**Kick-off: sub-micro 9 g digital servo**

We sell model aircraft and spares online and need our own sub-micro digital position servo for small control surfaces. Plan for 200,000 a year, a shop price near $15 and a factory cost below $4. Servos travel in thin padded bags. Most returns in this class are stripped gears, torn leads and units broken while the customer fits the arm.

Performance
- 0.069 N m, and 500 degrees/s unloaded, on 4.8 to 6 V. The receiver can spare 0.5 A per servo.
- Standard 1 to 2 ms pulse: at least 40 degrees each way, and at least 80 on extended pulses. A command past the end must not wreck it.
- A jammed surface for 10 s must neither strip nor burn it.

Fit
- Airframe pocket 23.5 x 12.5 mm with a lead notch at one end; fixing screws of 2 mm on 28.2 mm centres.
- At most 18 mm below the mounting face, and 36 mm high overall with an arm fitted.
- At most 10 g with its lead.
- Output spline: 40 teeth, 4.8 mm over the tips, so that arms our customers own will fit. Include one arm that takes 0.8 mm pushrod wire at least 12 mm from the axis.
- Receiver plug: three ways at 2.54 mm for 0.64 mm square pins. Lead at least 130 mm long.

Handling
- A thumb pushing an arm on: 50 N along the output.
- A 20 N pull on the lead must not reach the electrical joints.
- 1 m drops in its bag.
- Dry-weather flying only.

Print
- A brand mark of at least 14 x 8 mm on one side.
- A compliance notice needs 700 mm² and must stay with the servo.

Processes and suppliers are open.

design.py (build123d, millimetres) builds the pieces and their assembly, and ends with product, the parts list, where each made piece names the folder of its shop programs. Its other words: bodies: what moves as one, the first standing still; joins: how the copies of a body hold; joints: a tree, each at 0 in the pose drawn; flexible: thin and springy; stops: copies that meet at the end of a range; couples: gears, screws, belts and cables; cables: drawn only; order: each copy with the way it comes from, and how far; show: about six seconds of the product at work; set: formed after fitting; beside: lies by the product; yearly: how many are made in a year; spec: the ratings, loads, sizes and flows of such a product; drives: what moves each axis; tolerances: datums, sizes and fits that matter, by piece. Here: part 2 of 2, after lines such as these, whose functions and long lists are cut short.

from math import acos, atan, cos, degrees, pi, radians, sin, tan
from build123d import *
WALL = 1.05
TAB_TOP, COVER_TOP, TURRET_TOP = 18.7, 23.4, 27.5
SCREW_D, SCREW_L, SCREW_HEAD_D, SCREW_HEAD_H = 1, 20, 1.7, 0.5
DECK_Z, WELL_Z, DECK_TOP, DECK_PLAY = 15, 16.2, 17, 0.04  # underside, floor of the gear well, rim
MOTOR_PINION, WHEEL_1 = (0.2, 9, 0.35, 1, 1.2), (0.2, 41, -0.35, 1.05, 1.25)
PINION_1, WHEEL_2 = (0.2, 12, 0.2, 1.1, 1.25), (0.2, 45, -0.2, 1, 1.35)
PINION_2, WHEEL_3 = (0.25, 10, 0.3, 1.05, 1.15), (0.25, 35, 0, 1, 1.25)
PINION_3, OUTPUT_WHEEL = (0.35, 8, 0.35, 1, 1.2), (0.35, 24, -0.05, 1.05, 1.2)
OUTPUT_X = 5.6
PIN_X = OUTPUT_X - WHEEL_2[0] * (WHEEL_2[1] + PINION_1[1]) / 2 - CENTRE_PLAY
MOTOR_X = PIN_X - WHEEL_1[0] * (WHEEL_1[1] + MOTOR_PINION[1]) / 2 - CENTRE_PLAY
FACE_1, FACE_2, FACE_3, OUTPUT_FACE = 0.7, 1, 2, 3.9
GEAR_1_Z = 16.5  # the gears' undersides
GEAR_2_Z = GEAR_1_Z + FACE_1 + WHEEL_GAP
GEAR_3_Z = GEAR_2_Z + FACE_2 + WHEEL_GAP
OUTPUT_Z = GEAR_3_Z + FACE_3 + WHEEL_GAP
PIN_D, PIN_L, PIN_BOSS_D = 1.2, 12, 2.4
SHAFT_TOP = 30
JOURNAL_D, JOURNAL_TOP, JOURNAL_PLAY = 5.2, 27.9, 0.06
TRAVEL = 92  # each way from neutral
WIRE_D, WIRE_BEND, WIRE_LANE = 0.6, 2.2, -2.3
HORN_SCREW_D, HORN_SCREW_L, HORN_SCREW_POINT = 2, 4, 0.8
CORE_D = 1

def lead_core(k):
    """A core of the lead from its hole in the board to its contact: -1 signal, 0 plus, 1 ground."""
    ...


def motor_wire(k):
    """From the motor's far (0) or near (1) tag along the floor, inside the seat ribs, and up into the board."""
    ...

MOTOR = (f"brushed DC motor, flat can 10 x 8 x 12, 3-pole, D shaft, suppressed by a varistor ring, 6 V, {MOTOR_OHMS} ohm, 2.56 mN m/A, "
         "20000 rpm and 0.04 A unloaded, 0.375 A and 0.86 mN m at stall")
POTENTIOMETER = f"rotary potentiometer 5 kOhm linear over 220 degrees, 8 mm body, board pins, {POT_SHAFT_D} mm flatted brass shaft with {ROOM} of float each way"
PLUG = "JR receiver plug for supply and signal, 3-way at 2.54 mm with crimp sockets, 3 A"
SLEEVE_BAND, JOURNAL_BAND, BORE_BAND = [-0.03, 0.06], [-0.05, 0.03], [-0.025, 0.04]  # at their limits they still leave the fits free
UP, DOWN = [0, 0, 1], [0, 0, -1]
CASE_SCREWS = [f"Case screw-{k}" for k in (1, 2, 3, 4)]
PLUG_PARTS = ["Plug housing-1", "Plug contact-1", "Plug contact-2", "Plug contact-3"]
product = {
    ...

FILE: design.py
    "pieces": {
        "Bottom case": {"folder": "bottom_case", "material": "ABS", "finish": "black plastic"},
        "Middle case": {"folder": "middle_case", "material": "acetal (POM)", "finish": "black plastic"},
        "Top cover": {"folder": "top_cover", "material": "ABS", "finish": "black plastic"},
        "Motor pinion": {"folder": "motor_pinion", "material": "PA6", "finish": "white plastic"},
        "First gear": {"folder": "first_gear", "material": "PA6", "finish": "white plastic"},
        "Second gear": {"folder": "second_gear", "material": "PA6", "finish": "white plastic"},
        "Third gear": {"folder": "third_gear", "material": "PA6", "finish": "white plastic"},
        "Output gear": {"folder": "output_gear", "material": "PA6", "finish": "white plastic"},
        "Horn": {"folder": "horn", "material": "PA6", "finish": "white plastic"},
        "Board": {"folder": "board", "material": "FR4", "finish": "green plastic"},
        "Side label": {"folder": "side_label", "material": "PET", "finish": "white plastic"},
        "Top label": {"folder": "top_label", "material": "PET", "finish": "black plastic"},
        "Flag": {"folder": "flag", "material": "PET", "finish": "white plastic", "flexible": True, "set": True},
        "Gear pin": {"bought": f"ISO2338 {PIN_D}x{PIN_L}"},
        "Case screw": {"bought": "cross-recessed thin-head tapping screw 1 x 20, nickel plated", "material": "steel", "finish": "nickel",
                       "threads": [{"male": True, "d": SCREW_D, "pitch": -0.35, "from": [0, 0, -0.7 * SCREW_L], "to": [0, 0, -SCREW_L]}]},
        "Horn screw": {"bought": "cross-recessed flanged pan-head tapping screw 2 x 4, nickel plated", "material": "steel", "finish": "nickel",
                       "threads": [{"male": True, "d": HORN_SCREW_D, "pitch": -0.6, "from": [0, 0, 0], "to": [0, 0, -HORN_SCREW_L]}]},
        "Motor can": {"bought": MOTOR, "material": "steel", "finish": "zinc steel", "grams": 1.7},
        "Motor end cap": {"bought": MOTOR, "material": "PA6", "finish": "black plastic", "grams": 0.2},
        "Motor rotor": {"bought": MOTOR, "material": "steel", "finish": "copper", "grams": 0.9},
        "Potentiometer body": {"bought": POTENTIOMETER, "material": "PBT-GF30", "finish": "black plastic", "grams": 0.35},
        "Potentiometer shaft": {"bought": POTENTIOMETER, "material": "brass", "finish": "brass", "grams": 0.2},
        "Plug housing": {"bought": PLUG, "material": "PA6", "finish": "black plastic", "grams": 0.2},
        "Plug contact": {"bought": PLUG, "material": "phosphor bronze", "finish": "brass", "grams": 0.06},
    },
    # The running fits are held closer than plain moulding: their steel is lapped to size after trial shots, and each lot is gauged
    "tolerances": {
        "Top cover": {"features": [{"at": [OUTPUT_X, 0, TURRET_TOP - WALL], "size": SLEEVE_BAND}]},
        "Output gear": {"features": [{"at": [0, JOURNAL_D / 2, TURRET_TOP - WALL - OUTPUT_Z], "size": JOURNAL_BAND}]},
        "Middle case": {"features": [{"at": [OUTPUT_X, 0, WELL_Z], "size": BORE_BAND}]},
        **{gear: {"features": [{"at": [0, 0, FACE_3], "size": BORE_BAND}]} for gear in ("First gear", "Second gear", "Third gear")},
    },
    "bodies": {
        "case": ["Bottom case-1"],
        "output": ["Output gear-1", "Potentiometer shaft-1"],
        "third gear": ["Third gear-1"],
        "second gear": ["Second gear-1"],
        "first gear": ["First gear-1"],
        "rotor": ["Motor rotor-1", "Motor pinion-1"],
    },
    "joins": [
        ["Gear pin-1", "Middle case-1", "press"],
        ["Motor can-1", "Middle case-1", "press"],
        ["Potentiometer body-1", "Middle case-1", "snap"],
        ["Board-1", "Potentiometer body-1", "solder"],
        ["Motor pinion-1", "Motor rotor-1", "press"],
        ["Output gear-1", "Potentiometer shaft-1", "press"],
        ["Side label-1", "Bottom case-1", "glue"],
        ["Top label-1", "Top cover-1", "glue"],
    ],
    "joints": [
        {"name": "output", "type": "hinge", "on": "case", "moves": "output", "at": [OUTPUT_X, 0, TURRET_TOP], "axis": UP, "range": [-TRAVEL, TRAVEL]},
        {"name": "third gear", "type": "hinge", "on": "case", "moves": "third gear", "at": [PIN_X, 0, GEAR_3_Z], "axis": UP},
        {"name": "second gear", "type": "hinge", "on": "case", "moves": "second gear", "at": [OUTPUT_X, 0, GEAR_2_Z], "axis": UP},
        {"name": "first gear", "type": "hinge", "on": "case", "moves": "first gear", "at": [PIN_X, 0, GEAR_1_Z], "axis": UP},
        {"name": "rotor", "type": "hinge", "on": "case", "moves": "rotor", "at": [MOTOR_X, 0, DECK_Z], "axis": UP},
    ],
    "stops": [{"joint": "output", "at": end, "between": ["Output gear-1", "Top cover-1"]} for end in (-TRAVEL, TRAVEL)],
    "couples": [
        {"follows": "third gear", "drive": "output", "ratio": -OUTPUT_WHEEL[1] / PINION_3[1], "between": ["Third gear-1", "Output gear-1"]},
        {"follows": "second gear", "drive": "third gear", "ratio": -WHEEL_3[1] / PINION_2[1], "between": ["Second gear-1", "Third gear-1"]},
        {"follows": "first gear", "drive": "second gear", "ratio": -WHEEL_2[1] / PINION_1[1], "between": ["First gear-1", "Second gear-1"]},
        {"follows": "rotor", "drive": "first gear", "ratio": -WHEEL_1[1] / MOTOR_PINION[1], "between": ["Motor pinion-1", "First gear-1"]},
    ],
    # Holding the rated torque takes 0.15 A and 0.36 W. After 2 s of stall the controller cuts back to 60 % (0.77 W), which still holds it.
    "drives": [{"joint": "output", "by": ["Motor can-1", "Motor rotor-1"], "rated": 0.069, "peak": 0.098, "speed": 500, "brake": False}],
    # Rails: 4.8 to 6 V (10 V at most), 0.37 A at stall, by the plug (3 A) and the red and brown cores (28 AWG, 1.4 A) to J1;
    # 3.3 V, 5 mA, from regulator U3 (250 mA) for controller U1, the bridge's logic and the potentiometer.
    # Motor: bridge U2 (1.8 A, with dead time, over-current and over-heat cut-outs) by J2 and two wires (32 AWG, 0.5 A).
    # Potentiometer: its three pins are soldered in the board as RV1, the wiper to U1.
    # Command: the orange core to J1, then R1 to U1. There is no brake, fuse or stop button: taking the supply away stops the drive.
    "cables": [
        *({"d": CORE_D, "finish": colour, "through": lead_core(k)} for k, colour in ((-1, "#f29a12 plastic"), (0, "#d8201c plastic"), (1, "#5e382e plastic"))),
        *({"d": WIRE_D, "finish": colour, "through": motor_wire(k)} for k, colour in ((0, "red plastic"), (1, "black plastic"))),
    ],
    "order": [
        {"group": "motor", "steps": [
            {"put": ["Motor can-1", "Motor end cap-1", "Motor rotor-1"]},
            {"put": ["Motor pinion-1"], "from": UP, "travel": 5}]},
        {"put": ["Middle case-1"]},
        {"put": ["Gear pin-1"], "from": UP, "travel": 5},
        {"put": ["@motor"], "from": DOWN, "travel": 16},
        {"put": ["Potentiometer body-1", "Potentiometer shaft-1"], "from": DOWN, "travel": 22},
        # Each gear gets GREASE on its teeth, bore and thrust faces as it goes on, the output gear on its journal too
        {"put": ["First gear-1"], "from": UP, "travel": 12},
        {"put": ["Second gear-1"], "from": UP, "travel": 12},
        {"put": ["Third gear-1"], "from": UP, "travel": 10},
        {"put": ["Output gear-1"], "from": UP, "travel": 8},  # pressed home with an anvil under the potentiometer's shaft
        {"put": ["Top cover-1"], "from": UP, "travel": 16},
        # The work is turned over. The board comes tested, with lead and motor wires soldered in; it goes on the pegs and pins,
        # the three pins and the motor's two tags are soldered in the open, and the ribbon is pressed into the tongue's fork
        {"put": ["Board-1"], "from": DOWN, "travel": 10},
        {"put": ["Bottom case-1"], "from": DOWN, "travel": 18},  # its slot passes over the lead
        {"put": CASE_SCREWS, "from": DOWN, "travel": 22},
        {"put": ["Side label-1"], "from": [0, -1, 0], "travel": 5},
        {"put": ["Top label-1"], "from": UP, "travel": 8},
        {"put": PLUG_PARTS, "from": UP, "travel": 10},  # it comes crimped on the lead
        {"put": ["Flag-1"], "from": UP, "travel": 10},  # it is laid under the lead and folded round it
        {"put": ["Horn-1", "Horn screw-1"], "from": UP, "travel": 10},  # packed loose, for the user to fit
    ],
    "beside": ["Horn-1", "Horn screw-1"],
    "show": [
        {"move": {"output": 45}, "seconds": 0.8},
        {"move": {"output": -45}, "seconds": 1.2},
        {"move": {"output": 90}, "seconds": 1.4},
        {"move": {"output": -90}, "seconds": 1.6},
        {"move": {"output": 0}, "seconds": 1},
    ],
    "spec": {"grams": 9, "volts": 6,
             "loads": [{"joint": "output", "newton_metres": 0.069},
                       {"on": "Output gear-1", "newtons": 50, "way": DOWN, "at": [OUTPUT_X, 0, SHAFT_TOP]}]},  # a thumb pushing the horn on
}
